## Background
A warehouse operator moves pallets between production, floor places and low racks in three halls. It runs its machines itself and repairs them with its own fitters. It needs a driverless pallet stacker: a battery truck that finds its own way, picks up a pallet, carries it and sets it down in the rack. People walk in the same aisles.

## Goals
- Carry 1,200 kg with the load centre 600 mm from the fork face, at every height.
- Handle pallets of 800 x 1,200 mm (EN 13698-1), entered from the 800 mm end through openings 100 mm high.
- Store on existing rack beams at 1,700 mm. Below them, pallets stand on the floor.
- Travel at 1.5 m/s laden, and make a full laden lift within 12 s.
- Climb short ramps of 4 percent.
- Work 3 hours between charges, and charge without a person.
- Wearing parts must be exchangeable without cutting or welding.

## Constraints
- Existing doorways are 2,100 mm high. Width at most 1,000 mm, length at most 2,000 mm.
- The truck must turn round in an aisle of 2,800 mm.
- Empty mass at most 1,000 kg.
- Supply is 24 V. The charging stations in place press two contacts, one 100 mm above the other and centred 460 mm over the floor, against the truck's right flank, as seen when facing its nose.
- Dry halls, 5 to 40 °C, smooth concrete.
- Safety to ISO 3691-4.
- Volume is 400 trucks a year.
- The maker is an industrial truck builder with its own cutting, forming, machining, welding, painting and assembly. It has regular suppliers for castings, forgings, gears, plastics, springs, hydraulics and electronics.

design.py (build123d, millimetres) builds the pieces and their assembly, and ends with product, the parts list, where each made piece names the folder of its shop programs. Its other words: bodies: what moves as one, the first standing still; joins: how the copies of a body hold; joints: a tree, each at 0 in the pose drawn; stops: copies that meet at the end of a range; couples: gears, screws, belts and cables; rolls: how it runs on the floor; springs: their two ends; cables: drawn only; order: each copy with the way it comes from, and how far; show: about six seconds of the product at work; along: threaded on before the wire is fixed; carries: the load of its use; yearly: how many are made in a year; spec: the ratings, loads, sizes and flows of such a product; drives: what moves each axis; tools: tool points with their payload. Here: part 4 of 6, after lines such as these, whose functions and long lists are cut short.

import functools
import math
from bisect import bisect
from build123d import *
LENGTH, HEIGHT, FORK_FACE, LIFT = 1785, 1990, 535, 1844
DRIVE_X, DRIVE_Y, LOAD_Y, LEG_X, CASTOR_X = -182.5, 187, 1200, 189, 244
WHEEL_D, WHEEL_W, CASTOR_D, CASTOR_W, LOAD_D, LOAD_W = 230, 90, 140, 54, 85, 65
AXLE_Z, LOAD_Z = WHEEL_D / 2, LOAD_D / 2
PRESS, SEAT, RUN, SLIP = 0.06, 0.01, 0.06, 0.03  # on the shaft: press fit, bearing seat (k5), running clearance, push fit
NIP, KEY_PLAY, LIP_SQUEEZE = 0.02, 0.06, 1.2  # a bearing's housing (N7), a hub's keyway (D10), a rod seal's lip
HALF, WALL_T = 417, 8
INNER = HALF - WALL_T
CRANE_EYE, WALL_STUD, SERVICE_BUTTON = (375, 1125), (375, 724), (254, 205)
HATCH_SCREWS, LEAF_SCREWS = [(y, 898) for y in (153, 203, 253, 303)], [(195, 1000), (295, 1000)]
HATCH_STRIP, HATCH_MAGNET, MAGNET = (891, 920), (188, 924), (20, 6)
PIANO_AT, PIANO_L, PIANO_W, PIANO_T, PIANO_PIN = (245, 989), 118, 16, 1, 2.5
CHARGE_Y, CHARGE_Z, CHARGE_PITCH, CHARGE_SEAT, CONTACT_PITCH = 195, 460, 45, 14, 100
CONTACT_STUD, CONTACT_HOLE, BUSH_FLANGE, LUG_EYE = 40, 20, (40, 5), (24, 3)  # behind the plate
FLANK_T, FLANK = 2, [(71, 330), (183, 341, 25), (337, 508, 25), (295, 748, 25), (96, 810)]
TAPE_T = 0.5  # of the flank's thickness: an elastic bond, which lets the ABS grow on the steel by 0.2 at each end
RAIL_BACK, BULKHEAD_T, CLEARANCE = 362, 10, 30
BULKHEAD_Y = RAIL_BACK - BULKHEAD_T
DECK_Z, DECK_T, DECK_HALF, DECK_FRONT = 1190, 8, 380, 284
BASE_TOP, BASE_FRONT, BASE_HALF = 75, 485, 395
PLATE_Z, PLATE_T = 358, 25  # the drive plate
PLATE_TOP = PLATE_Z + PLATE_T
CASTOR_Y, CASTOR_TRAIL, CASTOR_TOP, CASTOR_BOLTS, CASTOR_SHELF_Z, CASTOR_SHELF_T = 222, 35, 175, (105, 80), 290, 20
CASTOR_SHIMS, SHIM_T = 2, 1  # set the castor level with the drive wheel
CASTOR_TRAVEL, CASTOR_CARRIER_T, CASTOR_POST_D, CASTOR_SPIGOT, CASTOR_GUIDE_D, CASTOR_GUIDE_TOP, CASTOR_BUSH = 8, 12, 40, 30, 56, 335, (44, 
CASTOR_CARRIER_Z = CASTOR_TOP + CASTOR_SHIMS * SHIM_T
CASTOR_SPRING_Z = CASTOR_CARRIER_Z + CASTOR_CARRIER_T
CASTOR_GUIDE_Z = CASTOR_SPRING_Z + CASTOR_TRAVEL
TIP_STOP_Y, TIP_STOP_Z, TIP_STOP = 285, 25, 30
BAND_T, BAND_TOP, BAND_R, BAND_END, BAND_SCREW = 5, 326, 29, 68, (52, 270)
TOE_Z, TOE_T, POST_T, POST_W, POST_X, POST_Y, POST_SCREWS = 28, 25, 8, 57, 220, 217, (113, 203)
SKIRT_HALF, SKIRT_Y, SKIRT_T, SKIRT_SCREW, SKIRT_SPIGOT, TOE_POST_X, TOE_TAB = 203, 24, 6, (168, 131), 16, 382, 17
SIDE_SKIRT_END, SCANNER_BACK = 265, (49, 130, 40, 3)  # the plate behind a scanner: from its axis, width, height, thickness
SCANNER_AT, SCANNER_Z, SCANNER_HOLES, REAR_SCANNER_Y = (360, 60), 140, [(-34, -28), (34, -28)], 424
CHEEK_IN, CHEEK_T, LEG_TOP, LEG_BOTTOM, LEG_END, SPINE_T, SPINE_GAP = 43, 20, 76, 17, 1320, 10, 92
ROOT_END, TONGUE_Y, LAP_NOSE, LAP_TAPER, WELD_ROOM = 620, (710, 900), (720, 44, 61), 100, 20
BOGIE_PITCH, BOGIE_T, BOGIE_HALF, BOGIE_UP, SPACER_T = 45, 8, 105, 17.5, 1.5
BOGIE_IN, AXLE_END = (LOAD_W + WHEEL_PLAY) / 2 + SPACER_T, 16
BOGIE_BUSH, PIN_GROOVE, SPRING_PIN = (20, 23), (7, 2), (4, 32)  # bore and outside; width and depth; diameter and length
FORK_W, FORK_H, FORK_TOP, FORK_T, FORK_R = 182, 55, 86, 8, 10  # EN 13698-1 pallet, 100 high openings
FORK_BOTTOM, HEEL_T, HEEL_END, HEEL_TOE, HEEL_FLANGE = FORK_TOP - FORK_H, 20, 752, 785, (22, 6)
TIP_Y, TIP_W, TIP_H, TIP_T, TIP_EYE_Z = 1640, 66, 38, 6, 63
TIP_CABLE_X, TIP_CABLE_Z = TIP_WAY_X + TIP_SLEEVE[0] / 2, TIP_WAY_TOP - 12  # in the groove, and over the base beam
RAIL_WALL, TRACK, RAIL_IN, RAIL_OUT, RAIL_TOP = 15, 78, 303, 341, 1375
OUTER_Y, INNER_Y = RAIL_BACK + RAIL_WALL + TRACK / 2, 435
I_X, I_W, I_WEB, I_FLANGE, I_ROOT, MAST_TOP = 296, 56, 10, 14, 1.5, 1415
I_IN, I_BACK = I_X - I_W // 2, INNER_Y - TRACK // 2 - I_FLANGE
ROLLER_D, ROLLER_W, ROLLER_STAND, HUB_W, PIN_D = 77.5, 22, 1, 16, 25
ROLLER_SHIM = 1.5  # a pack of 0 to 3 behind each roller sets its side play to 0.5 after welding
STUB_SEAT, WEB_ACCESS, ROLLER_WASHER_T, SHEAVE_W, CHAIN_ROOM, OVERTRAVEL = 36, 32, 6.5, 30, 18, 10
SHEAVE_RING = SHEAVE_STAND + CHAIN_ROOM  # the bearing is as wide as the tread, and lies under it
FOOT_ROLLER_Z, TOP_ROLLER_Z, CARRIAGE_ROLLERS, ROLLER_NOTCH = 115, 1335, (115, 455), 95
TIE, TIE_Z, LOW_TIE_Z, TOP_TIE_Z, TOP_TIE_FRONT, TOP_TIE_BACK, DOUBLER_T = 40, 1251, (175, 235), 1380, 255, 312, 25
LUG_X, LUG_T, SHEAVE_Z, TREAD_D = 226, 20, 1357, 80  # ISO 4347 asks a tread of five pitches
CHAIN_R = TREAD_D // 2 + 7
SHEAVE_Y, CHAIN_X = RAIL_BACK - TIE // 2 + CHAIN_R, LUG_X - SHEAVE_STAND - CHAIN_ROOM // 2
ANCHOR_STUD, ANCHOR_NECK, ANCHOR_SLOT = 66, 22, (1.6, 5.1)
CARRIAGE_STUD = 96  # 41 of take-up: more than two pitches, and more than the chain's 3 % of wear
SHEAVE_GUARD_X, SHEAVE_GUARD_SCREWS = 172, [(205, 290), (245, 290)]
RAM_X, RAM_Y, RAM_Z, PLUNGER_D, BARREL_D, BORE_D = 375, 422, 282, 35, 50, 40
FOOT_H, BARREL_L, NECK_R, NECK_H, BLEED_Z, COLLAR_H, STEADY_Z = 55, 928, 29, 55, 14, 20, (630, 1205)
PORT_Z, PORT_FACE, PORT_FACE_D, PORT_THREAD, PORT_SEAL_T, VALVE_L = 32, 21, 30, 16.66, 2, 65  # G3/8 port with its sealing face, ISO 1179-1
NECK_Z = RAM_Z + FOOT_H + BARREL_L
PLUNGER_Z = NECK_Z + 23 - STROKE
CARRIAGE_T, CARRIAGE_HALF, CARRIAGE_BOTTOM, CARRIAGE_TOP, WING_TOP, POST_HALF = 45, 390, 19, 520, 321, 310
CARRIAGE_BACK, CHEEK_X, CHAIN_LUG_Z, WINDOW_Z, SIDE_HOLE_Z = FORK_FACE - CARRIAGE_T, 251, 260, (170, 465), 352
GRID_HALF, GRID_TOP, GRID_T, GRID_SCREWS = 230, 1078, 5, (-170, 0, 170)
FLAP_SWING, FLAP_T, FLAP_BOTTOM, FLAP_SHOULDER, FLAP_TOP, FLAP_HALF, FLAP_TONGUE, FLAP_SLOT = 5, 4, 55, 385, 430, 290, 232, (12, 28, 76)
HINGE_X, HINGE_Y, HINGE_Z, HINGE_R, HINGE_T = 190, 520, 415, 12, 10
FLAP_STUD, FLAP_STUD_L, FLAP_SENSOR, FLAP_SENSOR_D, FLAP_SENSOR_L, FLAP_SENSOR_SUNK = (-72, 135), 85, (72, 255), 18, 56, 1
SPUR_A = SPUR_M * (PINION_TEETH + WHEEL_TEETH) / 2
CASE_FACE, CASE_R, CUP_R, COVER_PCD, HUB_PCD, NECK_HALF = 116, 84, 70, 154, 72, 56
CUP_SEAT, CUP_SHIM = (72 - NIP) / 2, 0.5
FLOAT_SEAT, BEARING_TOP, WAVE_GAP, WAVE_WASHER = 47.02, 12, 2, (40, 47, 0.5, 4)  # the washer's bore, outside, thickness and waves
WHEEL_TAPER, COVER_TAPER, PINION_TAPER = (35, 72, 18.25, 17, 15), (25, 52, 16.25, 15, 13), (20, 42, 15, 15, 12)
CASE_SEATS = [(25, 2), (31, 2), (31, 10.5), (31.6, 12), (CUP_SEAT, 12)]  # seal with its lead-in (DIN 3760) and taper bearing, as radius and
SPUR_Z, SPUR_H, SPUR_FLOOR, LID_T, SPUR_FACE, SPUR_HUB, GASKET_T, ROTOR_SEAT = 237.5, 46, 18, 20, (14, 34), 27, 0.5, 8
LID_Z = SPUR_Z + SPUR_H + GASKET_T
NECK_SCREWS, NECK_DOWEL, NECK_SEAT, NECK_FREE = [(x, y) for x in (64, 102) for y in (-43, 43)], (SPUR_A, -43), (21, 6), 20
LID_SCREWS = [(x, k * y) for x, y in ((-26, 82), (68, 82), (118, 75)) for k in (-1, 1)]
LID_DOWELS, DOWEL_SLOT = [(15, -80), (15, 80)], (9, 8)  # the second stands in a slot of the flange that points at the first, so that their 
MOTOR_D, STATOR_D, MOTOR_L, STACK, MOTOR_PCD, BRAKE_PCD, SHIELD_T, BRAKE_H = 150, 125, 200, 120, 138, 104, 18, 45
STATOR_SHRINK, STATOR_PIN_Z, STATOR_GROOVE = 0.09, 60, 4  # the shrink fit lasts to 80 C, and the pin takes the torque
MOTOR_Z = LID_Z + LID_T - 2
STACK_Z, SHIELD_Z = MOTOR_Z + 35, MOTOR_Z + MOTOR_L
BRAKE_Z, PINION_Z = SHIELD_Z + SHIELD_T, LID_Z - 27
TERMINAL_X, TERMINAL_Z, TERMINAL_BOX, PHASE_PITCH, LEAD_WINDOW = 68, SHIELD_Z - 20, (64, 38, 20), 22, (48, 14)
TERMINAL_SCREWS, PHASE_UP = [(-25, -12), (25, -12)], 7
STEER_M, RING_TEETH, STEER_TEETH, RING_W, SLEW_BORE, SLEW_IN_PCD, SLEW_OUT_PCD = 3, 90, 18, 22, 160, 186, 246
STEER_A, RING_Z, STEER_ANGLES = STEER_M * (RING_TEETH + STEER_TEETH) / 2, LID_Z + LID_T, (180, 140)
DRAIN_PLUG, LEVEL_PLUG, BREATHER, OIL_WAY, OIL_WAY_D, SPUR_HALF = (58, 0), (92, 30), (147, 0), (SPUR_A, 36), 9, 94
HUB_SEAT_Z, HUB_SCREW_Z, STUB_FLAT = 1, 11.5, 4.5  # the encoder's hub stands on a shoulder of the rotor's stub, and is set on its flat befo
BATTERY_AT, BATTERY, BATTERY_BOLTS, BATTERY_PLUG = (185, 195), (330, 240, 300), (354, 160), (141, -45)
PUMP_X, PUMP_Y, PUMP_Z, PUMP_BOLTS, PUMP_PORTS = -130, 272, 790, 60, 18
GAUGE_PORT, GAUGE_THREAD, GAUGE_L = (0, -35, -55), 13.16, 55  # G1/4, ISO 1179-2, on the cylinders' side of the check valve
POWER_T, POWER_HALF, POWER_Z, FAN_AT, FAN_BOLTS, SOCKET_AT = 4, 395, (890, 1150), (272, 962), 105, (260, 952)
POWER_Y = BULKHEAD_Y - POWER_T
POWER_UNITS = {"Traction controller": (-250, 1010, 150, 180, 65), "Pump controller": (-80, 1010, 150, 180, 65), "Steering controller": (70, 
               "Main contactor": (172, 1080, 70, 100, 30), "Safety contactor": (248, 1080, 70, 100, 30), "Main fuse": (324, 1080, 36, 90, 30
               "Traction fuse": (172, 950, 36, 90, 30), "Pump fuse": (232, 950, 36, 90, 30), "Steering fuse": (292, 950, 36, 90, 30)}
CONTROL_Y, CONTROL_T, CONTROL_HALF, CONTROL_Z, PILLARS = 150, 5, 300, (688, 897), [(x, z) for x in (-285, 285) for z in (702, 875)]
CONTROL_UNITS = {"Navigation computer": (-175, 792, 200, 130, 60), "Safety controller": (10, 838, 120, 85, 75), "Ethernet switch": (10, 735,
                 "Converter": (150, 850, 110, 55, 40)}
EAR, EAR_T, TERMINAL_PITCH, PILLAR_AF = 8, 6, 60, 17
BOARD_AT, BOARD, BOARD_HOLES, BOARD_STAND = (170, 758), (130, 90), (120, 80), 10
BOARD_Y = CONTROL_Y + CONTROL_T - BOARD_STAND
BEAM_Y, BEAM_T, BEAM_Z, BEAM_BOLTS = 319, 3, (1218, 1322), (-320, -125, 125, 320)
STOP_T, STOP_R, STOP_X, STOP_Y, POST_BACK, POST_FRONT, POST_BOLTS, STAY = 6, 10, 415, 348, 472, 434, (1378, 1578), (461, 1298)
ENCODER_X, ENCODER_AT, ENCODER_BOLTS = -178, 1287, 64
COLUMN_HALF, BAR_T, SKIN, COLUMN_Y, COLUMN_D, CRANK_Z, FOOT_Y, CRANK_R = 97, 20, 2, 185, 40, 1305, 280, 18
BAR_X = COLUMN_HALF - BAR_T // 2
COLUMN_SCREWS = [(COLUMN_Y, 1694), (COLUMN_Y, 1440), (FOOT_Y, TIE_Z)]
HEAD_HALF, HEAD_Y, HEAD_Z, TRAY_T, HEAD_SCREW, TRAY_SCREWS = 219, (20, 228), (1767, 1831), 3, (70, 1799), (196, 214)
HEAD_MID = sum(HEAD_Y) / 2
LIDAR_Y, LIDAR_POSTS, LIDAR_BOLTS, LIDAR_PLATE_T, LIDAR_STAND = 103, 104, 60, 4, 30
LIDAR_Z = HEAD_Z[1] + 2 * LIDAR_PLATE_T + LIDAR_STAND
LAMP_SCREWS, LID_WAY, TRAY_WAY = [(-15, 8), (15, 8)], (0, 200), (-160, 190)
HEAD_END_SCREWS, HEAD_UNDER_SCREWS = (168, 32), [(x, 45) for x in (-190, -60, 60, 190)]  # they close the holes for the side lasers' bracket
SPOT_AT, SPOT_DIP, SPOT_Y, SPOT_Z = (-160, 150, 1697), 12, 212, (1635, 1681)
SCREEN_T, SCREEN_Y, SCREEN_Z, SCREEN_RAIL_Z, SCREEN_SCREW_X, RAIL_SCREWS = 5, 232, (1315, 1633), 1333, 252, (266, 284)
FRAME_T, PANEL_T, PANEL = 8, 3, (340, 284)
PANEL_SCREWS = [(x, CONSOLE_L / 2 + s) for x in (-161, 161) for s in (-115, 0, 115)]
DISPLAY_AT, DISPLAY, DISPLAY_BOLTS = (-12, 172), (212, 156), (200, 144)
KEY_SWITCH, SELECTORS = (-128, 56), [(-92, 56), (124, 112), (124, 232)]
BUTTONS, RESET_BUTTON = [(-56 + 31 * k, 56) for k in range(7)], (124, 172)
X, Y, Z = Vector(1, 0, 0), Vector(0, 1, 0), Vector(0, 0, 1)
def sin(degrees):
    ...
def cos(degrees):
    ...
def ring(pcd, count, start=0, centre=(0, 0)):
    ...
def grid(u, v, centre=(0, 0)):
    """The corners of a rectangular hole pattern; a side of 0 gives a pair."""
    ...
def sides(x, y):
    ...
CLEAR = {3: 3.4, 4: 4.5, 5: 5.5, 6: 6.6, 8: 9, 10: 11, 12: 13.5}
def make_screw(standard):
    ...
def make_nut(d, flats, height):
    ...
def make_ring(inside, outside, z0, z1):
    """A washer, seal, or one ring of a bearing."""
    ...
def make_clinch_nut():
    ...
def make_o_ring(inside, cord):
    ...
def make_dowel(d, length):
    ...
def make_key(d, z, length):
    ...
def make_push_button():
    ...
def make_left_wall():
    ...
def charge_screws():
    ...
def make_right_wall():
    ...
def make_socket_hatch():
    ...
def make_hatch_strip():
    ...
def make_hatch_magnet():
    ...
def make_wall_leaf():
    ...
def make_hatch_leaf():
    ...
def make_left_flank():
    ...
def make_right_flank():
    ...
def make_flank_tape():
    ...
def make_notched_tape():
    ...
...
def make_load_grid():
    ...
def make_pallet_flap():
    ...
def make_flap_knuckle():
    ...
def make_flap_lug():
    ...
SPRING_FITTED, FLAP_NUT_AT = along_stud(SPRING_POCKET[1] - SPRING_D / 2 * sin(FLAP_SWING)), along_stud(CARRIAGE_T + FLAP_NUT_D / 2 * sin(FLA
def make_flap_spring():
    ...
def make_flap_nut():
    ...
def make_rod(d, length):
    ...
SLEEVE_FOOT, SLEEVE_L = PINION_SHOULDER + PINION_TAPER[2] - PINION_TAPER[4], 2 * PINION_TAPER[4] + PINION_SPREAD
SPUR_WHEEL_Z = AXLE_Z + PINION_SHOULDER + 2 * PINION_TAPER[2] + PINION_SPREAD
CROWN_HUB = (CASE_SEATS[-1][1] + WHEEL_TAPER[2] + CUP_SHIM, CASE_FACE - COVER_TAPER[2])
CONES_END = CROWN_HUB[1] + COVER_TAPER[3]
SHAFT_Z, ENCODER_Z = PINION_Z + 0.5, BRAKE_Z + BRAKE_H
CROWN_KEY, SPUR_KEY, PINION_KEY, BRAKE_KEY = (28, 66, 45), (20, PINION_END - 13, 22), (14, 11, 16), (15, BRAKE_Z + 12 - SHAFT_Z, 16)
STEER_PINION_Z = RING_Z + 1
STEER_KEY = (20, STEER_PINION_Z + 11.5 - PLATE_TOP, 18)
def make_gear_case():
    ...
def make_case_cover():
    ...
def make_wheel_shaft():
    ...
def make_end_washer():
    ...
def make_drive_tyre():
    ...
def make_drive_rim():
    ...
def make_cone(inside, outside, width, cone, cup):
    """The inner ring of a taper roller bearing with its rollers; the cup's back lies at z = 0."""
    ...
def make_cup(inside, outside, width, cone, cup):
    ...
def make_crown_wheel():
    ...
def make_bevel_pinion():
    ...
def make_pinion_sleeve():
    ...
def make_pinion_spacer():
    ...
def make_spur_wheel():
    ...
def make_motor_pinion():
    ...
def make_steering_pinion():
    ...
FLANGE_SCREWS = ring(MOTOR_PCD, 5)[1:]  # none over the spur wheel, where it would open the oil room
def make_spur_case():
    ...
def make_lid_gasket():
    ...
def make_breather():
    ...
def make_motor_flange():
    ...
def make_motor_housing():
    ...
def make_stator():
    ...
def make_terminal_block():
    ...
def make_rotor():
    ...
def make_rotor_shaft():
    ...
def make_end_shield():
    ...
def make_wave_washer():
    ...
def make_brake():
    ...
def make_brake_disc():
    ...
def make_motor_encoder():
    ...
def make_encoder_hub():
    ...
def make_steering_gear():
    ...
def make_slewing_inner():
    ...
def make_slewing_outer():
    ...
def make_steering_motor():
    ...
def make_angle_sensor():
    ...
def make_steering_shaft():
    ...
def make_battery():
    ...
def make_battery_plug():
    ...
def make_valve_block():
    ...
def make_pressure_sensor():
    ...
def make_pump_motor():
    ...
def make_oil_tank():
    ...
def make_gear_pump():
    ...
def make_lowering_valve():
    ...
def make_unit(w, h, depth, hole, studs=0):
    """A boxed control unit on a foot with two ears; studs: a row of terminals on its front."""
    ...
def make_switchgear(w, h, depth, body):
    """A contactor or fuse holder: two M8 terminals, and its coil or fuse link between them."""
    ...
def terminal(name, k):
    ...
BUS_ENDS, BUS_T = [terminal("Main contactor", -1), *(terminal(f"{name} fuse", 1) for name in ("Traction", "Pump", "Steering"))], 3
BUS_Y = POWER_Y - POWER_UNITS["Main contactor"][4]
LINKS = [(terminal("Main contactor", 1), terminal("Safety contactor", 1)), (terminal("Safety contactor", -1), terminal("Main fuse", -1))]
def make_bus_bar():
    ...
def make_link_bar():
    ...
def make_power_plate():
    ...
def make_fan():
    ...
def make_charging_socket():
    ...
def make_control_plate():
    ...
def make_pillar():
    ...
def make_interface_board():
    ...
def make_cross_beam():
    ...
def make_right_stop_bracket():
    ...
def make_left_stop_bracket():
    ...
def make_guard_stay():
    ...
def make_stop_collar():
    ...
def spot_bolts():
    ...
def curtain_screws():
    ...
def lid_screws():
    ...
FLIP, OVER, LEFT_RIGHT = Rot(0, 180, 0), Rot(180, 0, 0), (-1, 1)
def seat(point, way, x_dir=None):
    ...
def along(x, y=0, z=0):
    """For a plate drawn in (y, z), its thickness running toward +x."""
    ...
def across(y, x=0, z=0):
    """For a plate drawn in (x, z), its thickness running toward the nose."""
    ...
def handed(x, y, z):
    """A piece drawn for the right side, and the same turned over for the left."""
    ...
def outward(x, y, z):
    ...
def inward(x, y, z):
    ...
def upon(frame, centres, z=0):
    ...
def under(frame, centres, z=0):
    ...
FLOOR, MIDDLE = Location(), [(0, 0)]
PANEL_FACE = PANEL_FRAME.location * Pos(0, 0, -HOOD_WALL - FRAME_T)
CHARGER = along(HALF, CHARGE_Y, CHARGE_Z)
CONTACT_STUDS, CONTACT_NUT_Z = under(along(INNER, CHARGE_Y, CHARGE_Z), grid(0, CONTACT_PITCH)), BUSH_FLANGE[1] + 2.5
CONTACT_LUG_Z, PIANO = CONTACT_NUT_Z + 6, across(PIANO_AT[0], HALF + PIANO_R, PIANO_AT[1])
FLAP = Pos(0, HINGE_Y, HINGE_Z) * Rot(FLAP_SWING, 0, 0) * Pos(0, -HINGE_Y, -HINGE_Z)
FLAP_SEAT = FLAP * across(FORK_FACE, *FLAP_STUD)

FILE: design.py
GAUGE = Pos(PUMP_X, PUMP_Y, PUMP_Z) * Pos(GAUGE_PORT) * OVER
SCANNERS = [*(seat((k * SCANNER_AT[0], SCANNER_AT[1], SCANNER_Z), -Z, (cos(45), k * sin(45), 0)) for k in LEFT_RIGHT), Pos(0, REAR_SCANNER_Y, BASE_TOP)]
POSTS = [seat(point, way.cross(Z), way) for k in LEFT_RIGHT
         for point, way in (((k * POST_X, BAND_T + POST_T / 2, 0), k * X), ((k * (INNER - POST_T / 2), POST_Y, 0), -Y))]
BOGIES = [along(k * LEG_X, LOAD_Y, LOAD_Z) for k in LEFT_RIGHT]
LOAD_AXLES = [bogie * Pos(k * BOGIE_PITCH, 0) for bogie in BOGIES for k in LEFT_RIGHT]
BOGIE_PINS = [bogie * way * Pos(0, 0, CHEEK_IN) for bogie in BOGIES for way in (OVER, FLOOR)]
BOGIE_PLATES = [bogie * Pos(0, 0, z) for bogie in BOGIES for z in (-BOGIE_IN - BOGIE_T, BOGIE_IN)]
CASTOR, CASTOR_AXIS = Pos(CASTOR_X, CASTOR_Y, CASTOR_TOP), Pos(CASTOR_X, CASTOR_Y)
CASTOR_AXLE = along(CASTOR_X, CASTOR_Y - CASTOR_TRAIL, CASTOR_D / 2)
HEAD, BEVEL = Pos(DRIVE_X, DRIVE_Y), Pos(DRIVE_X + SPUR_A, DRIVE_Y)
AXLE = HEAD * Pos(0, 0, AXLE_Z) * Rot(0, 90, 0)
TAPERS = [AXLE * Pos(0, 0, CASE_SEATS[-1][1]), AXLE * Pos(0, 0, CASE_FACE) * OVER]
SLEEVE = BEVEL * Pos(0, 0, AXLE_Z + SLEEVE_FOOT)
PINION_TAPERS = [SLEEVE * Pos(0, 0, PINION_TAPER[4]) * OVER, SLEEVE * Pos(0, 0, SLEEVE_L - PINION_TAPER[4])]
PLUGS = [AXLE * Pos(*DRAIN_PLUG, CASE_FACE + 8), HEAD * across(-SPUR_HALF, LEVEL_PLUG[0], SPUR_Z + LEVEL_PLUG[1])]
TERMINAL_BLOCK = HEAD * along(TERMINAL_X, 0, TERMINAL_Z)
STEERERS = [Pos(*steer_spot(angle)) * Rot(0, 0, 180 / STEER_TEETH) for angle in STEER_ANGLES]
BEARINGS = [*(axle * way * Pos(0, 0, LOAD_W / 2 - 14) for axle in LOAD_AXLES for way in (OVER, FLOOR)),
            HEAD * Pos(0, 0, LID_Z + ROTOR_SEAT), HEAD * Pos(0, 0, SHIELD_Z + BEARING_TOP - 14)]
ROLLERS = [*inward(RAIL_OUT - RAIL_WALL, INNER_Y, TOP_ROLLER_Z), *outward(I_X + I_WEB / 2, OUTER_Y, FOOT_ROLLER_Z),
           *(place for z in CARRIAGE_ROLLERS for place in outward(CHEEK_X + RAIL_WALL, INNER_Y, z))]
SHEAVES = [*inward(LUG_X, SHEAVE_Y, SHEAVE_Z), inward(LUG_X - SHEAVE_W, SHEAVE_Y, SHEAVE_Z)[0]]
END_WASHERS = [AXLE * Pos(0, 0, CONES_END), BEVEL * Pos(0, 0, SPUR_WHEEL_Z + SPUR_HUB), *(place * Pos(0, 0, STEER_PINION_Z) * OVER for place in STEERERS),
               *(place * Pos(0, 0, SHEAVE_RING) for place in SHEAVES[1:])]
ANCHORS = [(k * CHAIN_X, y, z, t) for y, z, t in ((SHEAVE_Y - CHAIN_R, TIE_Z, TIE), (SHEAVE_Y + CHAIN_R, CHAIN_LUG_Z, LUG_T)) for k in LEFT_RIGHT]
ANCHOR_DROP, NUT_H = 34, 10.8
ANCHOR_EYES = [Pos(x, y, z - ANCHOR_DROP + stud + ANCHOR_NECK) for (x, y, z, _), stud in zip(ANCHORS, 2 * [ANCHOR_STUD] + 2 * [CARRIAGE_STUD])]
ANCHOR_PINS = [seat(eye.position, math.copysign(1, eye.position.X) * X, Y) for eye in ANCHOR_EYES]
ROLLER_WASHERS = [place * Pos(0, 0, ROLLER_SHIM + HUB_W) for place in ROLLERS[:2]]
RAMS, GLAND_SEAT = sides(RAM_X, RAM_Y), NECK_Z + NECK_H
PORTS = upon(across(RAM_Y - PORT_FACE), sides(RAM_X, RAM_Z + PORT_Z))
PUMP_ENDS = [seat((PUMP_X + k * 35, PUMP_Y, PUMP_Z), k * X, -Z) for k in LEFT_RIGHT]
FAN, SOCKET = along(POWER_T - POWER_HALF, *FAN_AT), along(POWER_HALF - POWER_T, *SOCKET_AT) * OVER
LUGS = [terminal("Main fuse", 1), terminal("Traction fuse", -1), terminal("Pump fuse", -1), terminal("Steering fuse", -1), terminal("Control fuse", 1), terminal("Control fuse", -1)]
PANEL_SWITCHES = upon(PANEL_FACE, [KEY_SWITCH, *SELECTORS, *BUTTONS, RESET_BUTTON])
SERVICE, STOPS = along(HALF, *SERVICE_BUTTON), outward(STOP_X, STOP_Y, TIE_Z)
LAMPS, LIDAR = outward(HEAD_HALF, HEAD_MID, sum(HEAD_Z) / 2), Pos(0, LIDAR_Y, LIDAR_Z)
POST_CENTRES = grid(LIDAR_POSTS, LIDAR_POSTS, (0, LIDAR_Y))
FORK_X, HEEL_X = [k * LEG_X for k in LEFT_RIGHT], (FORK_W - HEEL_T) / 2


def power_unit(name):
    return across(POWER_Y, *POWER_UNITS[name][:2])


def control_unit(name):
    return across(CONTROL_Y, *CONTROL_UNITS[name][:2])


def either_side(x, spots):
    return [place for y, z in spots for place in outward(x, y, z)]


CLINCH_NUTS = [*under(across(HEAD_Y[0] + SKIN + TRAY_T), sides(*HEAD_SCREW)), *upon(across(HEAD_Y[1] - SKIN - TRAY_T), sides(*HEAD_SCREW)),
               *under(across(BEAM_Y + BEAM_T), grid(ENCODER_BOLTS, 0, (ENCODER_X, ENCODER_AT)))]

# name: standard, places. Class 8.8 or better. They are bought with a polyamide coat all round the thread, which locks and seals; the oil plugs, which sit on sealing rings,
# and the screws through the acrylic guard are plain. The flap's stud goes in with a liquid threadlocker.
THREAD_LOCK, PLAIN_SCREWS = " with thread lock patch DIN 267-28", ("Oil plug", "Guard screw", "Post screw")
SCREWS = {
    "Wall stud": ("ISO7380 M6x8", either_side(HALF, [WALL_STUD])),
    "Hatch screw": ("ISO7380 M5x12", upon(along(HALF), HATCH_SCREWS) + upon(along(HALF), LEAF_SCREWS, PIANO_T)),
    "Charger screw": ("ISO4762 M8x25", upon(along(HALF), charge_screws(), CHARGE_SEAT)),
    "Band screw": ("ISO7380 M8x14", either_side(HALF + BAND_T, [BAND_SCREW]) + upon(across(0), [p for z in POST_SCREWS for p in sides(POST_X, z)])),
    "Corner screw": ("ISO7380 M8x16", either_side(HALF, [(POST_Y, z) for z in POST_SCREWS])),
    "Toe screw": ("ISO7380 M8x20", upon(across(SKIRT_Y), sides(POST_X, TOE_SCREW_Z)) + either_side(TOE_POST_X + POST_T, [(POST_Y, TOE_SCREW_Z)])),
    "Bogie screw": ("ISO4026 M6x20", [Pos((pin * Pos(0, 0, CHEEK_T / 2)).position + Z * ((PIN_D - SLIP) / 2 - PIN_GROOVE[1] + 20)) for pin in BOGIE_PINS]),
    "Skirt screw": ("ISO7380 M10x20", upon(across(0), sides(*SKIRT_SCREW))),
    "Scanner screw": ("ISO4762 M6x16", [place for scanner in SCANNERS[:2] for place in under(scanner, SCANNER_HOLES, -SHELF_T)]),
    "Rear scanner screw": ("ISO10642 M6x55", under(FLOOR, rear_scanner_screws(), CLEARANCE)),
    "Castor screw": ("ISO4762 M10x20", under(CASTOR, grid(*CASTOR_BOLTS), -6)),
    "Castor stop screw": ("ISO10642 M10x25", upon(CASTOR_AXIS, MIDDLE, CASTOR_GUIDE_TOP + CASTOR_STOP_T)),
    "Wheel screw": ("ISO4762 M10x25", under(AXLE, ring(HUB_PCD, 5), -32)),
    "Cover screw": ("ISO4762 M6x20", upon(AXLE, ring(COVER_PCD, 6, 30), CASE_FACE + 8)),
    "Oil plug": ("ISO4762 M12x16", [place * Pos(0, 0, 1.5) for place in PLUGS]),
    "End screw": ("ISO10642 M8x16", [place * Pos(0, 0, 5) for place in END_WASHERS]),
    "Neck screw": ("ISO4762 M10x50", upon(HEAD, NECK_SCREWS, SPUR_Z + NECK_SEAT[1] + 2)),
    "Pinion screw": ("ISO4762 M5x10", under(HEAD, MIDDLE, PINION_Z - 1.2)),
    "Flange screw": ("ISO10642 M6x30", under(HEAD, FLANGE_SCREWS, LID_Z)),
    "Lid screw": ("ISO10642 M8x35", upon(HEAD, LID_SCREWS, RING_Z)),
    "Shield screw": ("ISO4762 M6x30", upon(HEAD, ring(MOTOR_PCD, 4, 45), BRAKE_Z)),
    "Brake screw": ("ISO4762 M6x60", upon(HEAD, ring(BRAKE_PCD, 3, 60), ENCODER_Z)),
    "Encoder screw": ("ISO4762 M4x10", upon(HEAD, sides(24, 0), ENCODER_Z + 4)),
    "Hub screw": ("ISO4026 M3x4", [HEAD * along(STUB_FLAT + 4, 0, ENCODER_Z + HUB_SCREW_Z)]),
    "Block screw": ("ISO4762 M5x30", upon(TERMINAL_BLOCK, TERMINAL_SCREWS, TERMINAL_BOX[2])),
    "Ring screw": ("ISO4762 M10x50", upon(HEAD, ring(SLEW_IN_PCD, 6), RING_Z + RING_W + 18)),
    "Slewing screw": ("ISO4762 M10x50", upon(HEAD, ring(SLEW_OUT_PCD, 6, 30), PLATE_TOP)),
    "Steering screw": ("ISO4762 M8x25", upon(FLOOR, steering_bolts(), PLATE_TOP + 10)),
    "Battery screw": ("ISO4762 M10x25", upon(FLOOR, grid(*BATTERY_BOLTS, BATTERY_AT), PLATE_TOP + 6)),
    "Pump screw": ("ISO4762 M10x25", under(across(RAIL_BACK), grid(0, PUMP_BOLTS, (PUMP_X, PUMP_Z)))),
    "Power screw": ("ISO4762 M6x16", upon(across(POWER_Y), unit_screws(POWER_UNITS), EAR_T)),
    "Terminal screw": ("ISO4762 M8x12", upon(across(BUS_Y), [*BUS_ENDS, *LINKS[0], *LINKS[1], *LUGS], BUS_T)),
    "Fan screw": ("ISO4762 M4x30", upon(FAN, grid(FAN_BOLTS, FAN_BOLTS), 25)),
    "Socket screw": ("ISO4762 M4x10", upon(SOCKET, grid(0, 70), 6)),
    "Pillar screw": ("ISO4762 M8x20", under(across(RAIL_BACK), PILLARS)),
    "Plate screw": ("ISO4762 M8x16", upon(across(CONTROL_Y), PILLARS)),
    "Control screw": ("ISO4762 M5x12", upon(across(CONTROL_Y), unit_screws(CONTROL_UNITS), EAR_T)),
    "Board screw": ("ISO4762 M3x8", upon(across(BOARD_Y), grid(*BOARD_HOLES, BOARD_AT), 1.6)),
    "Foot screw": ("ISO4762 M10x30", under(FLOOR, RAMS, RAM_Z - LUG_T)),
    "Collar screw": ("ISO4762 M12x25", under(FLOOR, RAMS, PLUNGER_Z - 7)),
    "Plunger screw": ("ISO10642 M12x55", upon(FLOOR, RAMS, MAST_TOP)),
    "Sheave guard screw": ("ISO4762 M8x20", upon(FLOOR, [p for x, y in SHEAVE_GUARD_SCREWS for p in sides(x, y)], MAST_TOP + GUARD_PLATE_T)),
    "Grid screw": ("ISO4762 M10x20", upon(FLOOR, [(x, CARRIAGE_BACK + 14) for x in GRID_SCREWS], CARRIAGE_TOP + GRID_T)),
    "Roller screw": ("ISO10642 M10x25", [place * Pos(0, 0, ROLLER_WASHER_T) for place in ROLLER_WASHERS]),
    "Beam screw": ("ISO4762 M10x20", upon(across(BEAM_Y), sides(BEAM_BOLTS[2], TIE_Z))),
    "Bracket screw": ("ISO4762 M10x25", upon(across(BEAM_Y), sides(BEAM_BOLTS[3], TIE_Z), STOP_T)),
    "Height screw": ("ISO4762 M5x10", upon(across(BEAM_Y), grid(ENCODER_BOLTS, 0, (ENCODER_X, ENCODER_AT)), 5)),
    "Column screw": ("ISO4762 M10x55", under(across(RAIL_BACK), sides(BAR_X, TIE_Z))),
    "Column foot screw": ("ISO4762 M10x25", under(FLOOR, sides(BAR_X, FOOT_Y + COLUMN_D / 2), DECK_Z)),
    "Column cover screw": ("ISO7380 M5x8", [place for y, z in COLUMN_SCREWS for place in upon(across(y), sides(BAR_X, z))]),
    "Tray screw": ("ISO4762 M6x16", upon(FLOOR, [p for y in TRAY_SCREWS for p in sides(BAR_X, y)], HEAD_Z[0] + TRAY_T)),
    "Head screw": ("ISO7380 M5x8", upon(across(HEAD_Y[0]), sides(*HEAD_SCREW)) + under(across(HEAD_Y[1]), sides(*HEAD_SCREW))),
    "Blanking screw": ("ISO7380 M5x6", either_side(HEAD_HALF, grid(*HEAD_END_SCREWS, (HEAD_MID, sum(HEAD_Z) / 2))) + under(FLOOR, HEAD_UNDER_SCREWS, HEAD_Z[0])),
    "Lamp screw": ("ISO4762 M4x8", [place for lamp in LAMPS for place in under(lamp, LAMP_SCREWS, -TRAY_T)]),
    "Curtain screw": ("ISO4762 M4x8", upon(FLOOR, curtain_screws(), HEAD_Z[0] + TRAY_T)),
    "Antenna screw": ("ISO4762 M4x8", under(FLOOR, lid_screws(), HEAD_Z[1] - SKIN)),
    "Lower post screw": ("ISO4762 M6x16", under(FLOOR, POST_CENTRES, HEAD_Z[1] - SKIN)),
    "Upper post screw": ("ISO4762 M6x16", upon(FLOOR, POST_CENTRES, LIDAR_Z)),
    "Lidar screw": ("ISO4762 M5x10", under(LIDAR, grid(LIDAR_BOLTS, LIDAR_BOLTS), -LIDAR_PLATE_T)),
    "Spot bracket screw": ("ISO4762 M6x12", under(along(-COLUMN_HALF - TRAY_T), [(SPOT_Y - 14, z) for z in spot_bolts()])),
    "Spot screw": ("ISO4762 M8x16", under(across(SPOT_Y + TRAY_T), [(SPOT_AT[0], sum(SPOT_Z) / 2)])),
    "Rail screw": ("ISO4762 M6x16", either_side(COLUMN_HALF + STOP_T, [(y, SCREEN_RAIL_Z) for y in RAIL_SCREWS])),
    "Guard screw": ("ISO7380 M6x14", upon(across(SCREEN_Y), sides(SCREEN_SCREW_X, SCREEN_RAIL_Z), 1.6)),
    "Stay screw": ("ISO4762 M8x90", either_side(STOP_X, [STAY])),
    "Post screw": ("ISO7380 M6x14", either_side(STOP_X + SCREEN_T + TRAY_T, [((POST_FRONT + POST_BACK) / 2, z) for z in POST_BOLTS])),
    "Panel screw": ("ISO4762 M4x10", under(PANEL_FACE, PANEL_SCREWS, -PANEL_T)),
    "Display screw": ("ISO4762 M4x8", under(PANEL_FACE, grid(*DISPLAY_BOLTS, DISPLAY_AT), -PANEL_T)),
}


def screws(name):
    standard, places = SCREWS[name]
    return [place * make_screw(standard) for place in places]


if __name__ == "__main__":
    assembly = Compound(children=[
        across(RAIL_BACK) * make_bulkhead(),  # Bulkhead-1
        along(-HALF) * make_left_wall(),  # Left wall-1
        along(INNER) * make_right_wall(),  # Right wall-1
        Pos(0, 0, DECK_Z) * make_top_deck(),  # Top deck-1
        Pos(0, 0, PLATE_Z) * make_drive_plate(),  # Drive plate-1
        Pos(0, 0, CLEARANCE) * make_base_beam(),  # Base beam-1
        CASTOR_AXIS * Pos(0, 0, CASTOR_SHELF_Z) * make_castor_shelf(),  # Castor shelf-1
        CASTOR_AXIS * Pos(0, 0, CASTOR_GUIDE_Z) * make_castor_guide(),  # Castor guide-1
        *[CASTOR_AXIS * Pos(0, 0, z) * make_ring(CASTOR_POST_D, CASTOR_BUSH[0], 0, CASTOR_BUSH[1]) for z in (CASTOR_GUIDE_Z + 0.5, CASTOR_GUIDE_TOP - CASTOR_BUSH[1] - 0.5)],  # Castor bush
        CASTOR_AXIS * Pos(0, 0, CASTOR_CARRIER_Z) * make_castor_carrier(),  # Castor carrier-1
        CASTOR_AXIS * Pos(0, 0, CASTOR_CARRIER_Z) * make_castor_post(),  # Castor post-1
        CASTOR_AXIS * Pos(0, 0, CASTOR_SPRING_Z) * make_castor_spring(),  # Castor spring-1
        CASTOR_AXIS * Pos(0, 0, CASTOR_GUIDE_TOP) * make_castor_stop(),  # Castor stop-1
        *[CASTOR * Pos(0, 0, k * SHIM_T) * make_castor_shim() for k in range(CASTOR_SHIMS)],  # Castor shim
        *[Pos(k * (INNER - TIP_STOP / 2), TIP_STOP_Y, TIP_STOP_Z) * make_tip_stop() for k in LEFT_RIGHT],  # Tip stop
        *[along(x + side) * make_leg_cheek() for x in FORK_X for side in (-CHEEK_IN - CHEEK_T, CHEEK_IN)],  # Leg cheek
        *[Pos(x, TONGUE_Y[1] + WELD_ROOM, LEG_TOP - SPINE_T) * make_leg_spine() for x in FORK_X],  # Leg spine
        *[Pos(x, LOAD_Y + SPINE_GAP, LEG_TOP - SPINE_T) * make_leg_nose() for x in FORK_X],  # Leg nose
        Pos(-RAIL_OUT, OUTER_Y, BASE_TOP) * make_left_outer_rail(),  # Left outer rail-1
        Pos(RAIL_OUT, OUTER_Y, BASE_TOP) * make_right_outer_rail(),  # Right outer rail-1
        Pos(0, RAIL_BACK - TIE / 2, TIE_Z) * make_mast_tie(),  # Mast tie-1
        *[place * make_cylinder_bracket() for place in handed(RAM_X, RAM_Y, RAM_Z - LUG_T / 2)],  # Cylinder bracket
        *[place * make_cylinder_steady() for z in STEADY_Z for place in handed(RAM_X, RAM_Y, z)],  # Cylinder steady
        along(-HALF - FLANK_T) * make_left_flank(),  # Left flank-1
        along(HALF + TAPE_T) * make_right_flank(),  # Right flank-1
        along(-HALF - TAPE_T) * make_flank_tape(),  # Flank tape-1
        along(HALF) * make_notched_tape(),  # Notched tape-1
        along(HALF - SKIN) * make_socket_hatch(),  # Socket hatch-1
        PIANO * make_wall_leaf(),  # Wall leaf-1
        PIANO * make_hatch_leaf(),  # Hatch leaf-1
        along(INNER - TRAY_T) * make_hatch_strip(),  # Hatch strip-1
        along(INNER, *HATCH_MAGNET) * make_hatch_magnet(),  # Hatch magnet-1
        CHARGER * make_charging_plate(),  # Charging plate-1
        *[place * make_charger_sleeve() for place in upon(along(HALF), charge_screws())],  # Charger sleeve
        *[place * make_charging_contact() for place in upon(CHARGER, grid(0, CONTACT_PITCH))],  # Charging contact
        *[place * make_contact_bush() for place in CONTACT_STUDS],  # Contact bush
        *[place * Pos(0, 0, BUSH_FLANGE[1]) * make_ring(13, 24, 0, CONTACT_NUT_Z - BUSH_FLANGE[1]) for place in CONTACT_STUDS],  # Contact washer
        *[place * Pos(0, 0, CONTACT_NUT_Z) * make_nut(12, 18, CONTACT_LUG_Z - CONTACT_NUT_Z) for place in CONTACT_STUDS],  # Contact nut
        *[place * Pos(0, 0, CONTACT_LUG_Z) * make_ring(13, LUG_EYE[0], 0, LUG_EYE[1]) for place in CONTACT_STUDS],  # Contact lug
        *[place * Pos(0, 0, CONTACT_LUG_Z + LUG_EYE[1]) * make_nut(12, 18, NUT_H) for place in CONTACT_STUDS],  # Lug nut
        SERVICE * make_push_button(),  # Service button-1

        Pos(0, 0, 0) * make_nose_band(),  # Nose band-1
        across(SKIRT_Y + SKIRT_T) * make_front_skirt(),  # Front skirt-1
        *[place * make_skirt_boss() for place in upon(across(SKIRT_Y), sides(*SKIRT_SCREW))],  # Skirt boss
        Pos(0, 0, 0) * make_left_corner_guard(),  # Left corner guard-1

        Pos(0, 0, 0) * make_right_corner_guard(),  # Right corner guard-1
        *[place * make_toe_guard() for place in handed(0, 0, TOE_Z + TOE_T / 2)],  # Toe guard
        *[place * make_corner_post() for place in POSTS],  # Corner post
        *[along(k * (TOE_POST_X + POST_T / 2), POST_Y) * make_toe_post() for k in LEFT_RIGHT],  # Toe post
        *[place * make_scanner_shelf() for place in handed(0, 0, SCANNER_Z + SHELF_T / 2)],  # Scanner shelf
        *[place * seat((0, -SCANNER_BACK[0], SCANNER_Z - TOE_Z - TOE_T), -Y, -X) * make_scanner_back() for place in SCANNERS[:2]],  # Scanner back
        *[place * make_scanner() for place in SCANNERS],  # Scanner
        *[place * make_scanner_window() for place in SCANNERS],  # Scanner window

        *[place * make_bogie_plate() for place in BOGIE_PLATES],  # Bogie plate
        *[place * make_ring(*BOGIE_BUSH, 0, BOGIE_T) for place in BOGIE_PLATES],  # Bogie bush
        *[place * make_bogie_pin() for place in BOGIE_PINS],  # Bogie pin
        *[axle * make_load_axle() for axle in LOAD_AXLES],  # Load axle
        *[axle * Pos(0, SPRING_PIN[1] / 2, k * (BOGIE_IN + BOGIE_T / 2)) * Rot(90, 0, 0) * make_ring(2.4, SPRING_PIN[0], 0, SPRING_PIN[1]) for axle in LOAD_AXLES for k in LEFT_RIGHT],  # Axle pin
        *[axle * way * Pos(0, 0, LOAD_W / 2) * make_axle_spacer() for axle in LOAD_AXLES for way in (OVER, FLOOR)],  # Axle spacer
        *[axle * make_load_wheel() for axle in LOAD_AXLES],  # Load wheel
        *[place * make_ring(20, 28.6, 0, 14) for place in BEARINGS],  # Inner ring
        *[place * make_ring(28.7, 47, 0, 14) for place in BEARINGS],  # Outer ring
        CASTOR * make_castor_plate(),  # Castor plate-1
        CASTOR * make_castor_fork(),  # Castor fork-1
        CASTOR_AXLE * make_castor_wheel(),  # Castor wheel-1

        AXLE * make_gear_case(),  # Gear case-1
        AXLE * Pos(0, 0, CASE_FACE) * make_case_cover(),  # Case cover-1
        AXLE * Pos(0, 0, CASE_FACE - 3.8) * make_o_ring(136, 2.5),  # Cover seal-1
        AXLE * make_ring(41, 62.2, 2, 10),  # Shaft seal-1
        *[place * make_ring(12.2, 18, 0, 1.5) for place in PLUGS],  # Plug washer
        AXLE * make_wheel_shaft(),  # Wheel shaft-1
        AXLE * make_key(*CROWN_KEY),  # Crown key-1
        AXLE * make_crown_wheel(),  # Crown wheel-1
        TAPERS[0] * make_cone(*WHEEL_TAPER),  # Wheel cone-1
        TAPERS[0] * make_cup(*WHEEL_TAPER),  # Wheel cup-1
        TAPERS[1] * make_cone(*COVER_TAPER),  # Cover cone-1
        TAPERS[1] * make_cup(*COVER_TAPER),  # Cover cup-1
        *[place * make_ring(42, 51.9, 0, CUP_SHIM) for place in (AXLE * Pos(0, 0, CASE_FACE), SLEEVE * OVER, SLEEVE * Pos(0, 0, SLEEVE_L))],  # Bearing shim
        AXLE * Pos(0, 0, CROWN_HUB[0]) * make_ring(28.1, 40, -CUP_SHIM, 0),  # Crown shim-1
        *[place * make_end_washer() for place in END_WASHERS],  # End washer
        AXLE * make_drive_rim(),  # Drive rim-1
        AXLE * make_drive_tyre(),  # Drive tyre-1
        BEVEL * Pos(0, 0, AXLE_Z) * make_bevel_pinion(),  # Bevel pinion-1
        SLEEVE * make_pinion_sleeve(),  # Pinion sleeve-1
        *[place * make_cone(*PINION_TAPER) for place in PINION_TAPERS],  # Pinion cone
        *[place * make_cup(*PINION_TAPER) for place in PINION_TAPERS],  # Pinion cup
        SLEEVE * Pos(0, 0, PINION_TAPER[4]) * make_pinion_spacer(),  # Pinion spacer-1
        BEVEL * Pos(0, 0, AXLE_Z) * make_key(*SPUR_KEY),  # Spur key-1
        BEVEL * Pos(0, 0, SPUR_WHEEL_Z) * make_spur_wheel(),  # Spur wheel-1
        HEAD * Pos(0, 0, SPUR_Z) * make_spur_case(),  # Spur case-1
        HEAD * Pos(*NECK_DOWEL, SPUR_Z - 11) * make_dowel(8, 20),  # Neck dowel-1
        *[place * make_ring(10.5, 20, 0, 2) for place in upon(HEAD, NECK_SCREWS, SPUR_Z + NECK_SEAT[1])],  # Neck washer
        HEAD * Pos(0, 0, LID_Z - GASKET_T) * make_lid_gasket(),  # Lid gasket-1
        *[place * make_dowel(8, 20) for place in upon(HEAD, LID_DOWELS, LID_Z - 11)],  # Lid dowel
        HEAD * Pos(0, 0, LID_Z) * make_motor_flange(),  # Motor flange-1
        HEAD * Pos(0, 0, LID_Z) * make_ring(19.4, 40.2, 0, 7),  # Rotor seal-1
        HEAD * Pos(*BREATHER, RING_Z) * make_breather(),  # Breather-1
        HEAD * Pos(0, 0, MOTOR_Z) * make_motor_housing(),  # Motor housing-1
        HEAD * Pos(0, 0, STACK_Z) * make_stator(),  # Stator-1
        HEAD * seat((STATOR_GROOVE - STATOR_D / 2 - 0.2, 0, MOTOR_Z + STATOR_PIN_Z), -X) * make_dowel(8, 16),  # Stator pin-1
        HEAD * Pos(0, 0, STACK_Z) * make_rotor(),  # Rotor-1
        HEAD * Pos(0, 0, SHAFT_Z) * make_rotor_shaft(),  # Rotor shaft-1
        HEAD * Pos(0, 0, SHAFT_Z) * make_key(*PINION_KEY),  # Pinion key-1
        HEAD * Pos(0, 0, SHAFT_Z) * make_key(*BRAKE_KEY),  # Brake key-1
        HEAD * Pos(0, 0, PINION_Z) * make_motor_pinion(),  # Motor pinion-1
        HEAD * Pos(0, 0, PINION_Z) * make_ring(5.3, 15, -1.2, 0),  # Pinion washer-1
        HEAD * Pos(0, 0, SHIELD_Z) * make_end_shield(),  # End shield-1
        HEAD * Pos(0, 0, SHIELD_Z + BEARING_TOP) * make_wave_washer(),  # Wave washer-1
        HEAD * Pos(0, 0, BRAKE_Z) * make_brake(),  # Brake-1
        HEAD * Pos(0, 0, BRAKE_Z) * make_brake_disc(),  # Brake disc-1
        HEAD * Pos(0, 0, ENCODER_Z) * make_motor_encoder(),  # Motor encoder-1
        HEAD * Pos(0, 0, ENCODER_Z) * make_encoder_hub(),  # Encoder hub-1
        TERMINAL_BLOCK * make_terminal_block(),  # Terminal block-1
        HEAD * Pos(0, 0, RING_Z) * make_steering_gear(),  # Steering gear-1
        HEAD * Pos(0, 0, RING_Z + RING_W) * make_slewing_inner(),  # Slewing inner ring-1
        HEAD * Pos(0, 0, RING_Z + RING_W) * make_slewing_outer(),  # Slewing outer ring-1
        Pos(*steer_spot(STEER_ANGLES[0]), PLATE_TOP) * make_steering_motor(),  # Steering motor-1
        STEERERS[0] * Pos(0, 0, PLATE_TOP) * make_steering_shaft(),  # Steering shaft-1
        Pos(*steer_spot(STEER_ANGLES[1]), PLATE_TOP) * make_angle_sensor(),  # Angle sensor-1
        STEERERS[1] * Pos(0, 0, PLATE_TOP) * make_steering_shaft(),  # Sensor shaft-1
        *[place * Pos(0, 0, PLATE_TOP) * make_key(*STEER_KEY) for place in STEERERS],  # Steering key
        *[place * Pos(0, 0, STEER_PINION_Z) * make_steering_pinion() for place in STEERERS],  # Steering pinion

        Pos(-I_X, INNER_Y, BASE_TOP) * make_left_inner_rail(),  # Left inner rail-1
        Pos(I_X, INNER_Y, BASE_TOP) * make_right_inner_rail(),  # Right inner rail-1
        across(I_BACK + I_FLANGE) * make_low_tie(),  # Low tie-1
        Pos(0, 0, TOP_TIE_Z) * make_top_tie(),  # Top tie-1
        Pos(0, 0, TOP_TIE_Z - DOUBLER_T) * make_tie_doubler(),  # Tie doubler-1
        *[along(k * (LUG_X + LUG_T / 2)) * make_sheave_lug() for k in LEFT_RIGHT],  # Sheave lug
        *[place * make_sheave_guard() for place in handed(0, 0, MAST_TOP + GUARD_PLATE_T / 2)],  # Sheave guard
        *[place * Pos(0, 0, -RAIL_WALL) * make_roller_pin() for place in ROLLERS[:2]],  # Roller pin
        *[place * make_roller_washer() for place in ROLLER_WASHERS],  # Roller washer
        SHEAVES[0] * Pos(0, 0, -LUG_T) * make_twin_sheave_pin(),  # Twin sheave pin-1
        SHEAVES[0] * make_sheave_spacer(),  # Sheave spacer-1
        SHEAVES[1] * Pos(0, 0, -LUG_T) * make_sheave_pin(),  # Sheave pin-1
        *[place * Pos(0, 0, -I_WEB) * make_roller_stub() for place in ROLLERS[2:4]],  # Roller stub
        *[place * Pos(0, 0, -RAIL_WALL) * make_carriage_stub() for place in ROLLERS[4:]],  # Carriage stub
        *[place * make_ring(25.1, 35, 0, ROLLER_SHIM) for place in ROLLERS],  # Roller shim
        *[place * Pos(0, 0, ROLLER_SHIM) * make_roller_hub() for place in ROLLERS],  # Roller hub
        *[place * Pos(0, 0, ROLLER_SHIM) * make_roller() for place in ROLLERS],  # Roller
        *[place * make_sheave_bearing_inner() for place in SHEAVES],  # Sheave inner ring
        *[place * make_sheave_bearing_outer() for place in SHEAVES],  # Sheave outer ring
        *[place * make_sheave() for place in SHEAVES],  # Sheave
        *[place * make_sheave_circlip() for place in SHEAVES],  # Sheave circlip
        *[Pos(x, y, z - ANCHOR_DROP) * make_chain_anchor() for x, y, z, t in ANCHORS[:2]],  # Chain anchor
        *[Pos(x, y, z - ANCHOR_DROP) * make_carriage_anchor() for x, y, z, t in ANCHORS[2:]],  # Carriage anchor
        *[place * make_chain_link() for place in ANCHOR_EYES],  # Chain link
        *[place * make_anchor_pin() for place in ANCHOR_PINS],  # Anchor pin
        *[place * Pos(0, 0, 11) * Rot(0, 90, 0) * make_split_pin() for place in ANCHOR_PINS],  # Split pin
        *[Pos(x, y, z - t / 2 - NUT_H) * make_nut(12, 18, NUT_H) for x, y, z, t in ANCHORS],  # Anchor nut
        *[Pos(x, y, z + t / 2) * make_nut(12, 18, NUT_H) for x, y, z, t in ANCHORS],  # Lock nut
        *[place * make_cylinder_foot() for place in upon(FLOOR, RAMS, RAM_Z)],  # Cylinder foot
        *[place * make_cylinder_barrel() for place in upon(FLOOR, RAMS, RAM_Z + FOOT_H)],  # Cylinder barrel
        *[place * make_cylinder_neck() for place in upon(FLOOR, RAMS, NECK_Z)],  # Cylinder neck
        *[place * make_cylinder_gland() for place in upon(FLOOR, RAMS, GLAND_SEAT)],  # Cylinder gland
        *[place * make_o_ring(41, 2) for place in upon(FLOOR, RAMS, GLAND_SEAT - 27.65)],  # Gland seal
        *[place * make_ring(PLUNGER_D - LIP_SQUEEZE, 43, 5, 12) for place in upon(FLOOR, RAMS, GLAND_SEAT)],  # Rod seal
        *[place * make_wiper() for place in upon(FLOOR, RAMS, GLAND_SEAT)],  # Wiper
        *[place * make_plunger() for place in upon(FLOOR, RAMS, PLUNGER_Z)],  # Plunger
        *[place * make_plunger_collar() for place in upon(FLOOR, RAMS, PLUNGER_Z)],  # Plunger collar
        *[place * make_ring(17.3, 23.8, 0, PORT_SEAL_T) for place in PORTS],  # Port seal
        *[place * Pos(0, 0, PORT_SEAL_T) * make_burst_valve() for place in PORTS],  # Burst valve
        *[place * Pos(0, 0, PORT_SEAL_T + VALVE_L) * make_hose_end() for place in PORTS],  # Hose end
        *[place * make_bleed_valve() for place in under(across(RAM_Y + NECK_R), sides(RAM_X, NECK_Z + BLEED_Z))],  # Bleed valve

        across(FORK_FACE) * make_carriage_plate(),  # Carriage plate-1
        *[along(k * (CHEEK_X + RAIL_WALL / 2)) * make_carriage_cheek() for k in LEFT_RIGHT],  # Carriage cheek
        *[place * make_chain_lug() for place in handed(CHAIN_X, SHEAVE_Y + CHAIN_R, CHAIN_LUG_Z)],  # Chain lug
        *[Pos(x, 0, 0) * make_fork_deck() for x in FORK_X],  # Fork deck
        *[along(k * (LEG_X + HEEL_X)) * make_fork_heel() for k in LEFT_RIGHT],  # Fork heel
        along(HEEL_X - LEG_X) * make_left_inner_heel(),  # Left inner heel-1
        along(LEG_X - HEEL_X) * make_right_inner_heel(),  # Right inner heel-1
        *[Pos(x, 0, 0) * place * make_heel_flange() for x in FORK_X for place in handed(HEEL_T - FORK_W / 2, 0, FORK_TOP - FORK_T / 2)[::-1]],  # Heel flange
        *[Pos(x, TIP_Y, FORK_TOP - FORK_T) * make_tip_plate() for x in FORK_X],  # Tip plate
        *[Pos(x, TIP_Y, FORK_TOP - FORK_T) * make_tip_skirt() for x in FORK_X],  # Tip skirt
        *[seat((x, LENGTH, TIP_EYE_Z), Y) * make_sensor() for x in FORK_X],  # Tip sensor
        *[across(LENGTH - TIP_T, x, TIP_EYE_Z) * make_nut(12, 18, 6) for x in FORK_X],  # Sensor nut
        *[Pos(k * TIP_CABLE_X, 0, 0) * make_cable_sleeve() for k in LEFT_RIGHT],  # Cable sleeve
        across(FORK_FACE - FLAP_SENSOR_SUNK, *FLAP_SENSOR) * OVER * make_sensor(FLAP_SENSOR_D, FLAP_SENSOR_L),  # Flap sensor-1
        across(CARRIAGE_BACK, *FLAP_SENSOR) * make_nut(FLAP_SENSOR_D, 24, 4),  # Flap sensor nut-1
        Pos(0, FORK_FACE, CARRIAGE_TOP) * make_load_grid(),  # Load grid-1
        FLAP * across(FORK_FACE + FLAP_T) * make_pallet_flap(),  # Pallet flap-1
        *[FLAP * along(k * (HINGE_X - HINGE_T / 2), HINGE_Y, HINGE_Z) * make_flap_knuckle() for k in LEFT_RIGHT],  # Flap knuckle
        *[along(k * (HINGE_X + (HINGE_T + 1) / 2), HINGE_Y, HINGE_Z) * make_flap_lug() for k in LEFT_RIGHT],  # Flap lug
        *[place * make_dowel(8, 20) for place in inward(HINGE_X + HINGE_T + 0.5, HINGE_Y, HINGE_Z)],  # Flap pin
        FLAP_SEAT * make_flap_spring(),  # Flap spring-1
        FLAP_SEAT * Pos(0, 0, -FLAP_T) * OVER * make_rod(6, FLAP_STUD_L),  # Flap stud-1
        FLAP_SEAT * Pos(0, 0, FLAP_NUT_AT) * make_flap_nut(),  # Flap nut-1

        Pos(*BATTERY_AT, PLATE_TOP) * make_battery(),  # Battery-1
        Pos(*BATTERY_AT, PLATE_TOP + BATTERY[2]) * Pos(*BATTERY_PLUG) * make_battery_plug(),  # Battery plug-1
        Pos(PUMP_X, PUMP_Y, PUMP_Z) * make_valve_block(),  # Valve block-1
        PUMP_ENDS[0] * make_pump_motor(),  # Pump motor-1
        PUMP_ENDS[1] * make_oil_tank(),  # Oil tank-1
        PUMP_ENDS[1] * make_gear_pump(),  # Gear pump-1
        across(PUMP_Y - 57, PUMP_X, PUMP_Z) * make_lowering_valve(),  # Lowering valve-1
        GAUGE * make_pressure_sensor(),  # Pressure sensor-1
        Pos(0, 0, 0) * make_power_plate(),  # Power plate-1
        power_unit("Traction controller") * make_unit(*POWER_UNITS["Traction controller"][2:], CLEAR[6], 5),  # Traction controller-1
        power_unit("Pump controller") * make_unit(*POWER_UNITS["Pump controller"][2:], CLEAR[6], 5),  # Pump controller-1
        power_unit("Steering controller") * make_unit(*POWER_UNITS["Steering controller"][2:], CLEAR[6], 3),  # Steering controller-1
        power_unit("Main contactor") * make_switchgear(*POWER_UNITS["Main contactor"][2:], 50),  # Main contactor-1
        power_unit("Safety contactor") * make_switchgear(*POWER_UNITS["Safety contactor"][2:], 50),  # Safety contactor-1
        power_unit("Main fuse") * make_switchgear(*POWER_UNITS["Main fuse"][2:], 12),  # Main fuse-1
        power_unit("Traction fuse") * make_switchgear(*POWER_UNITS["Traction fuse"][2:], 12),  # Traction fuse-1
        power_unit("Pump fuse") * make_switchgear(*POWER_UNITS["Pump fuse"][2:], 12),  # Pump fuse-1
        power_unit("Steering fuse") * make_switchgear(*POWER_UNITS["Steering fuse"][2:], 12),  # Steering fuse-1
        power_unit("Control fuse") * make_switchgear(*POWER_UNITS["Control fuse"][2:], 12),  # Control fuse-1
        across(BUS_Y) * make_bus_bar(),  # Bus bar-1
        *[across(BUS_Y, *ends[0]) * make_link_bar() for ends in LINKS],  # Link bar
        *[place * make_ring(8.4, 18, 0, BUS_T) for place in upon(across(BUS_Y), LUGS)],  # Cable lug
        FAN * make_fan(),  # Fan-1
        SOCKET * make_charging_socket(),  # Charging socket-1
        *[place * make_pillar() for place in upon(across(BULKHEAD_Y), PILLARS)],  # Pillar
        across(CONTROL_Y + CONTROL_T) * make_control_plate(),  # Control plate-1
        control_unit("Navigation computer") * make_unit(*CONTROL_UNITS["Navigation computer"][2:], CLEAR[5]),  # Navigation computer-1
        control_unit("Safety controller") * make_unit(*CONTROL_UNITS["Safety controller"][2:], CLEAR[5]),  # Safety controller-1
        control_unit("Ethernet switch") * make_unit(*CONTROL_UNITS["Ethernet switch"][2:], CLEAR[5]),  # Ethernet switch-1
        control_unit("Converter") * make_unit(*CONTROL_UNITS["Converter"][2:], CLEAR[5]),  # Converter-1
        *[place * make_ring(3, 4.2, 0, BOARD_STAND) for place in upon(across(CONTROL_Y + CONTROL_T), grid(*BOARD_HOLES, BOARD_AT))],  # Standoff
        across(BOARD_Y, *BOARD_AT) * make_interface_board(),  # Interface board-1

        across(BEAM_Y + BEAM_T) * make_cross_beam(),  # Cross beam-1
        Pos(0, 0, 0) * make_left_stop_bracket(),  # Left stop bracket-1
        Pos(0, 0, 0) * make_right_stop_bracket(),  # Right stop bracket-1
        *[place * make_guard_stay() for place in outward(RAIL_OUT, *STAY)],  # Guard stay
        *[place * make_clinch_nut() for place in CLINCH_NUTS],  # Clinch nut
        *[place * make_stop_collar() for place in STOPS],  # Stop switch
